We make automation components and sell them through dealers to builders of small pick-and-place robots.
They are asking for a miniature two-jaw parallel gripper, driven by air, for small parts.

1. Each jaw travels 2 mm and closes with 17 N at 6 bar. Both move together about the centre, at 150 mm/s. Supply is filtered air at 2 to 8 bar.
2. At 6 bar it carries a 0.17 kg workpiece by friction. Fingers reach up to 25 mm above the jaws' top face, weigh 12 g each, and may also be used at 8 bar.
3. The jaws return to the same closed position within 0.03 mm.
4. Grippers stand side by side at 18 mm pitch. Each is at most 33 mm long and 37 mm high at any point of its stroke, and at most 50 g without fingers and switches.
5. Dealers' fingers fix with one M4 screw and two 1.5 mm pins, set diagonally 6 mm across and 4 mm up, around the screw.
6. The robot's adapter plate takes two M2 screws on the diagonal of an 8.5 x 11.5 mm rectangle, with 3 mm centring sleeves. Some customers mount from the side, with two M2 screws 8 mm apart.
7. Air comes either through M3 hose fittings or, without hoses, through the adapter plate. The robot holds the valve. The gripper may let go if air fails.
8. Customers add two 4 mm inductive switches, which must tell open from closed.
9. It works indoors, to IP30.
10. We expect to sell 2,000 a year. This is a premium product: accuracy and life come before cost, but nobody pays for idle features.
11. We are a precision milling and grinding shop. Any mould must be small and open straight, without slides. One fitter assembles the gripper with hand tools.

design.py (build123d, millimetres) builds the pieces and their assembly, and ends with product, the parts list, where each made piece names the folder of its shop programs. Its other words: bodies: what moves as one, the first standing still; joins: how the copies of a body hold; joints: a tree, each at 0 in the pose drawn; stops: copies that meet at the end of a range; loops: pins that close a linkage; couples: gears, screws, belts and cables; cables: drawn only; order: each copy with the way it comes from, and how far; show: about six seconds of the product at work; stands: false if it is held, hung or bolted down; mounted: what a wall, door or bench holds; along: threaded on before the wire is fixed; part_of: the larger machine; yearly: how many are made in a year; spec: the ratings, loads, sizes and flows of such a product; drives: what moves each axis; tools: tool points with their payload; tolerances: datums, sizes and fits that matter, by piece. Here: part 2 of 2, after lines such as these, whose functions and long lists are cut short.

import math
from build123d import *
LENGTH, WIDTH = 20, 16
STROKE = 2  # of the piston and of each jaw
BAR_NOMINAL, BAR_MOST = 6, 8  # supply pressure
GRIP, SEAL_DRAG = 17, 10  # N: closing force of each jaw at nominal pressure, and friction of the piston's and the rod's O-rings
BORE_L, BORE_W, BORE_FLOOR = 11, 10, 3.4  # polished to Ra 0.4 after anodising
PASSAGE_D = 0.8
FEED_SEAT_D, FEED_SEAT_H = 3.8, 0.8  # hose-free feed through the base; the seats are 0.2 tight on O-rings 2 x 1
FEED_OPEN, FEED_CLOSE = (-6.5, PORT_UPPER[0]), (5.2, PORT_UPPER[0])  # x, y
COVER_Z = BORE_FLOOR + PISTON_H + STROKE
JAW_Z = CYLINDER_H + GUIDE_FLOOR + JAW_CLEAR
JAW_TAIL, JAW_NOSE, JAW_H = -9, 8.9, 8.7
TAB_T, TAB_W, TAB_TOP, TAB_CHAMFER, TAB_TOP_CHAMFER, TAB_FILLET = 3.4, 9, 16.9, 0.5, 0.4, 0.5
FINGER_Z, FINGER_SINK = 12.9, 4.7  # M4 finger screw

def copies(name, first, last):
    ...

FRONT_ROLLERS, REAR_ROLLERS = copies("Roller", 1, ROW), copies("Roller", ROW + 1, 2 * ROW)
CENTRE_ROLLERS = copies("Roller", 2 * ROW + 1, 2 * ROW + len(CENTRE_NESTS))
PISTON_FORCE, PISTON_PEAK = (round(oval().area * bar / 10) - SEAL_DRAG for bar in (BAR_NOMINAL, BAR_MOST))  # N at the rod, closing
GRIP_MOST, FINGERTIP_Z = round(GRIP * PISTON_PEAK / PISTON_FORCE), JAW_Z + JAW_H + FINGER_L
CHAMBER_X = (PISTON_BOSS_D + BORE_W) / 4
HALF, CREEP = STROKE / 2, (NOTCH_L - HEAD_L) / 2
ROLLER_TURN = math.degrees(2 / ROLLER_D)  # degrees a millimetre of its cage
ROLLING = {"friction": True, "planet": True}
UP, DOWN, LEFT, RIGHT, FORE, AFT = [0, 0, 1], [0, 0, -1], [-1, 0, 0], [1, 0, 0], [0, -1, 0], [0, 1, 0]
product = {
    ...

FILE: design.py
    # Rollers between a fixed and a moving track travel half as far as the moving one.
    "couples": [
        {"follows": "front cage", "drive": "front jaw", "ratio": 0.5, "between": [FRONT_ROLLERS[0], "Jaw-1"], **ROLLING},
        {"follows": "rear cage", "drive": "rear jaw", "ratio": 0.5, "between": [REAR_ROLLERS[0], "Jaw-2"], **ROLLING},
        {"follows": "front roller", "drive": "front cage", "ratio": ROLLER_TURN, "between": [FRONT_ROLLERS[0], "Guide housing-1"], **ROLLING},
        {"follows": "rear roller", "drive": "rear cage", "ratio": ROLLER_TURN, "between": [REAR_ROLLERS[0], "Guide housing-1"], **ROLLING},
    ],
    # The ratings are for closing, at 6 and 8 bar, less the seals' drag; opening gives 39 and 55 N
    "drives": [{"joint": "piston", "by": ["Cylinder housing-1", "Piston-1"], "rated": PISTON_FORCE, "peak": PISTON_PEAK, "speed": 150, "brake": False}],
    "tools": [{"on": "Jaw-1", "at": [JAW_NOSE - TAB_T, 0, JAW_Z + FINGER_Z], "payload_kg": 0.17}],
    # Supply: filtered air at 2 to 8 bar from the host machine's 5/2 valve, through the two feeds in the base; both M3 ports are plugged.
    # At 6 bar the greased wedge (friction 0.1 on its lugs and in its way) gives both jaws together 36 N to close and 30 N to open; vented, the gripper lets go.
    # Valve, stop circuit and the two 24 V switches belong to the host, so there is no cable; centring sleeves and the feeds' set screws are accessories, not fitted.
    "cables": [],
    "stands": False,
    "mounted": ["Cylinder housing-1"],  # the host's adapter plate is screwed to the base, and shuts the feed seals in
    "part_of": "pick-and-place robot",
    "order": [
        {"put": ["Guide housing-1"]},
        {"group": "centre rows", "steps": [{"put": ["Centre cage-1"]}, {"put": CENTRE_ROLLERS, "from": AFT, "travel": 4}]},
        {"group": "jaw pack", "steps": [
            {"put": ["Jaw-1"]},
            {"put": ["Wedge hook-1"], "from": AFT, "travel": 12},
            {"put": ["@centre rows"], "from": AFT, "travel": 12},
            {"put": ["Jaw-2"], "from": AFT, "travel": 14}]},
        {"put": ["@jaw pack"], "from": UP, "travel": 22},
        {"group": "front rows", "steps": [{"put": ["Side cage-1"]}, {"put": FRONT_ROLLERS, "from": FORE, "travel": 4}]},
        {"group": "rear rows", "steps": [{"put": ["Side cage-2"]}, {"put": REAR_ROLLERS, "from": AFT, "travel": 4}]},
        # Both greased rows go in together, and centre the jaws between them.
        {"put": ["@front rows", "@rear rows"], "from": RIGHT, "travel": 20},
        *[{"put": copies(name, 1, 2), "from": LEFT, "travel": 10} for name in ("End plate", "Plate screw")],
        *[{"put": copies(name, 1, 2), "from": RIGHT, "travel": 10} for name in ("Switch flag", "Flag screw")],
        {"group": "sealed cover", "steps": [
            {"put": ["Cover-1"]},
            {"put": ["Cover seal-1"], "from": DOWN, "travel": 5},
            {"put": ["Rod seal-1"], "from": UP, "travel": 5}]},
        {"put": ["@sealed cover"], "from": DOWN, "travel": 12},
        {"group": "sealed piston", "steps": [{"put": ["Piston-1"]}, {"put": ["Piston seal-1"], "from": DOWN, "travel": 6}]},
        {"put": ["@sealed piston"], "from": DOWN, "travel": 8},
        {"put": ["Piston washer-1"], "from": DOWN, "travel": 6},
        {"put": ["Piston screw-1"], "from": DOWN, "travel": 10},
        {"group": "cylinder", "steps": [
            {"put": ["Cylinder housing-1"]},
            {"put": copies("Dowel", 1, 2), "from": UP, "travel": 6},
            {"put": ["Dowel-3"], "from": RIGHT, "travel": 6}]},
        {"put": ["@cylinder"], "from": DOWN, "travel": 16},
        {"put": copies("Housing screw", 1, 2), "from": DOWN, "travel": 18},
        {"put": copies("Sealing washer", 1, 2), "from": LEFT, "travel": 8},
        {"put": copies("Port plug", 1, 2), "from": LEFT, "travel": 8},
        {"put": ["Sensor holder-1"], "from": RIGHT, "travel": 8},
        {"put": ["Holder screw-1"], "from": RIGHT, "travel": 10},
        {"put": ["Type label-1"], "from": LEFT, "travel": 6},
        {"put": copies("Feed seal", 1, 2), "from": DOWN, "travel": 4},
    ],
    "show": [
        {"move": {"piston": -HALF}, "seconds": 0.8},
        {"move": {"piston": HALF}, "seconds": 1.2},
        {"move": {"piston": -HALF}, "seconds": 1.2},
        {"move": {"piston": HALF}, "seconds": 0.6},
        {"move": {"piston": -HALF}, "seconds": 0.6},
        {"move": {"piston": HALF}, "seconds": 0.6},
        {"move": {"piston": 0}, "seconds": 1},
    ],
    "spec": {
        "grams": 42,
        "size": [28.2, WIDTH, 33.3],
        "ip": 30,
        "mates": [["Cylinder housing-1", "M3"], ["Jaw-1", "M4"], ["Jaw-2", "M4"]],
        "work": [{"drive": "piston", "by": "fluid", "out": jaw, "travel": STROKE, "newtons": GRIP, "rated": PISTON_FORCE / 2} for jaw in ("front jaw", "rear jaw")],
        # The grip at the highest pressure, at the tips of the longest fingers
        "loads": [{"in": "Cylinder housing-1", "bar": BAR_MOST},
                  {"on": "Jaw-1", "newtons": GRIP_MOST, "way": RIGHT, "at": [JAW_NOSE - TAB_T, 0, FINGERTIP_Z]},
                  {"on": "Jaw-2", "newtons": GRIP_MOST, "way": LEFT, "at": [TAB_T - JAW_NOSE, 0, FINGERTIP_Z]}],
        # Each feed in the base ends in its chamber: under the piston to close, over it to open.
        "flows": [{"of": "air", "bar": BAR_NOMINAL, "in": [*FEED_CLOSE, 2 * FEED_SEAT_H], "out": [CHAMBER_X, 0, BORE_FLOOR + HALF], "bore": PASSAGE_D},
                  {"of": "air", "bar": BAR_NOMINAL, "in": [*FEED_OPEN, 2 * FEED_SEAT_H], "out": [CHAMBER_X, 0, COVER_Z - HALF], "bore": PASSAGE_D}],
    },
}
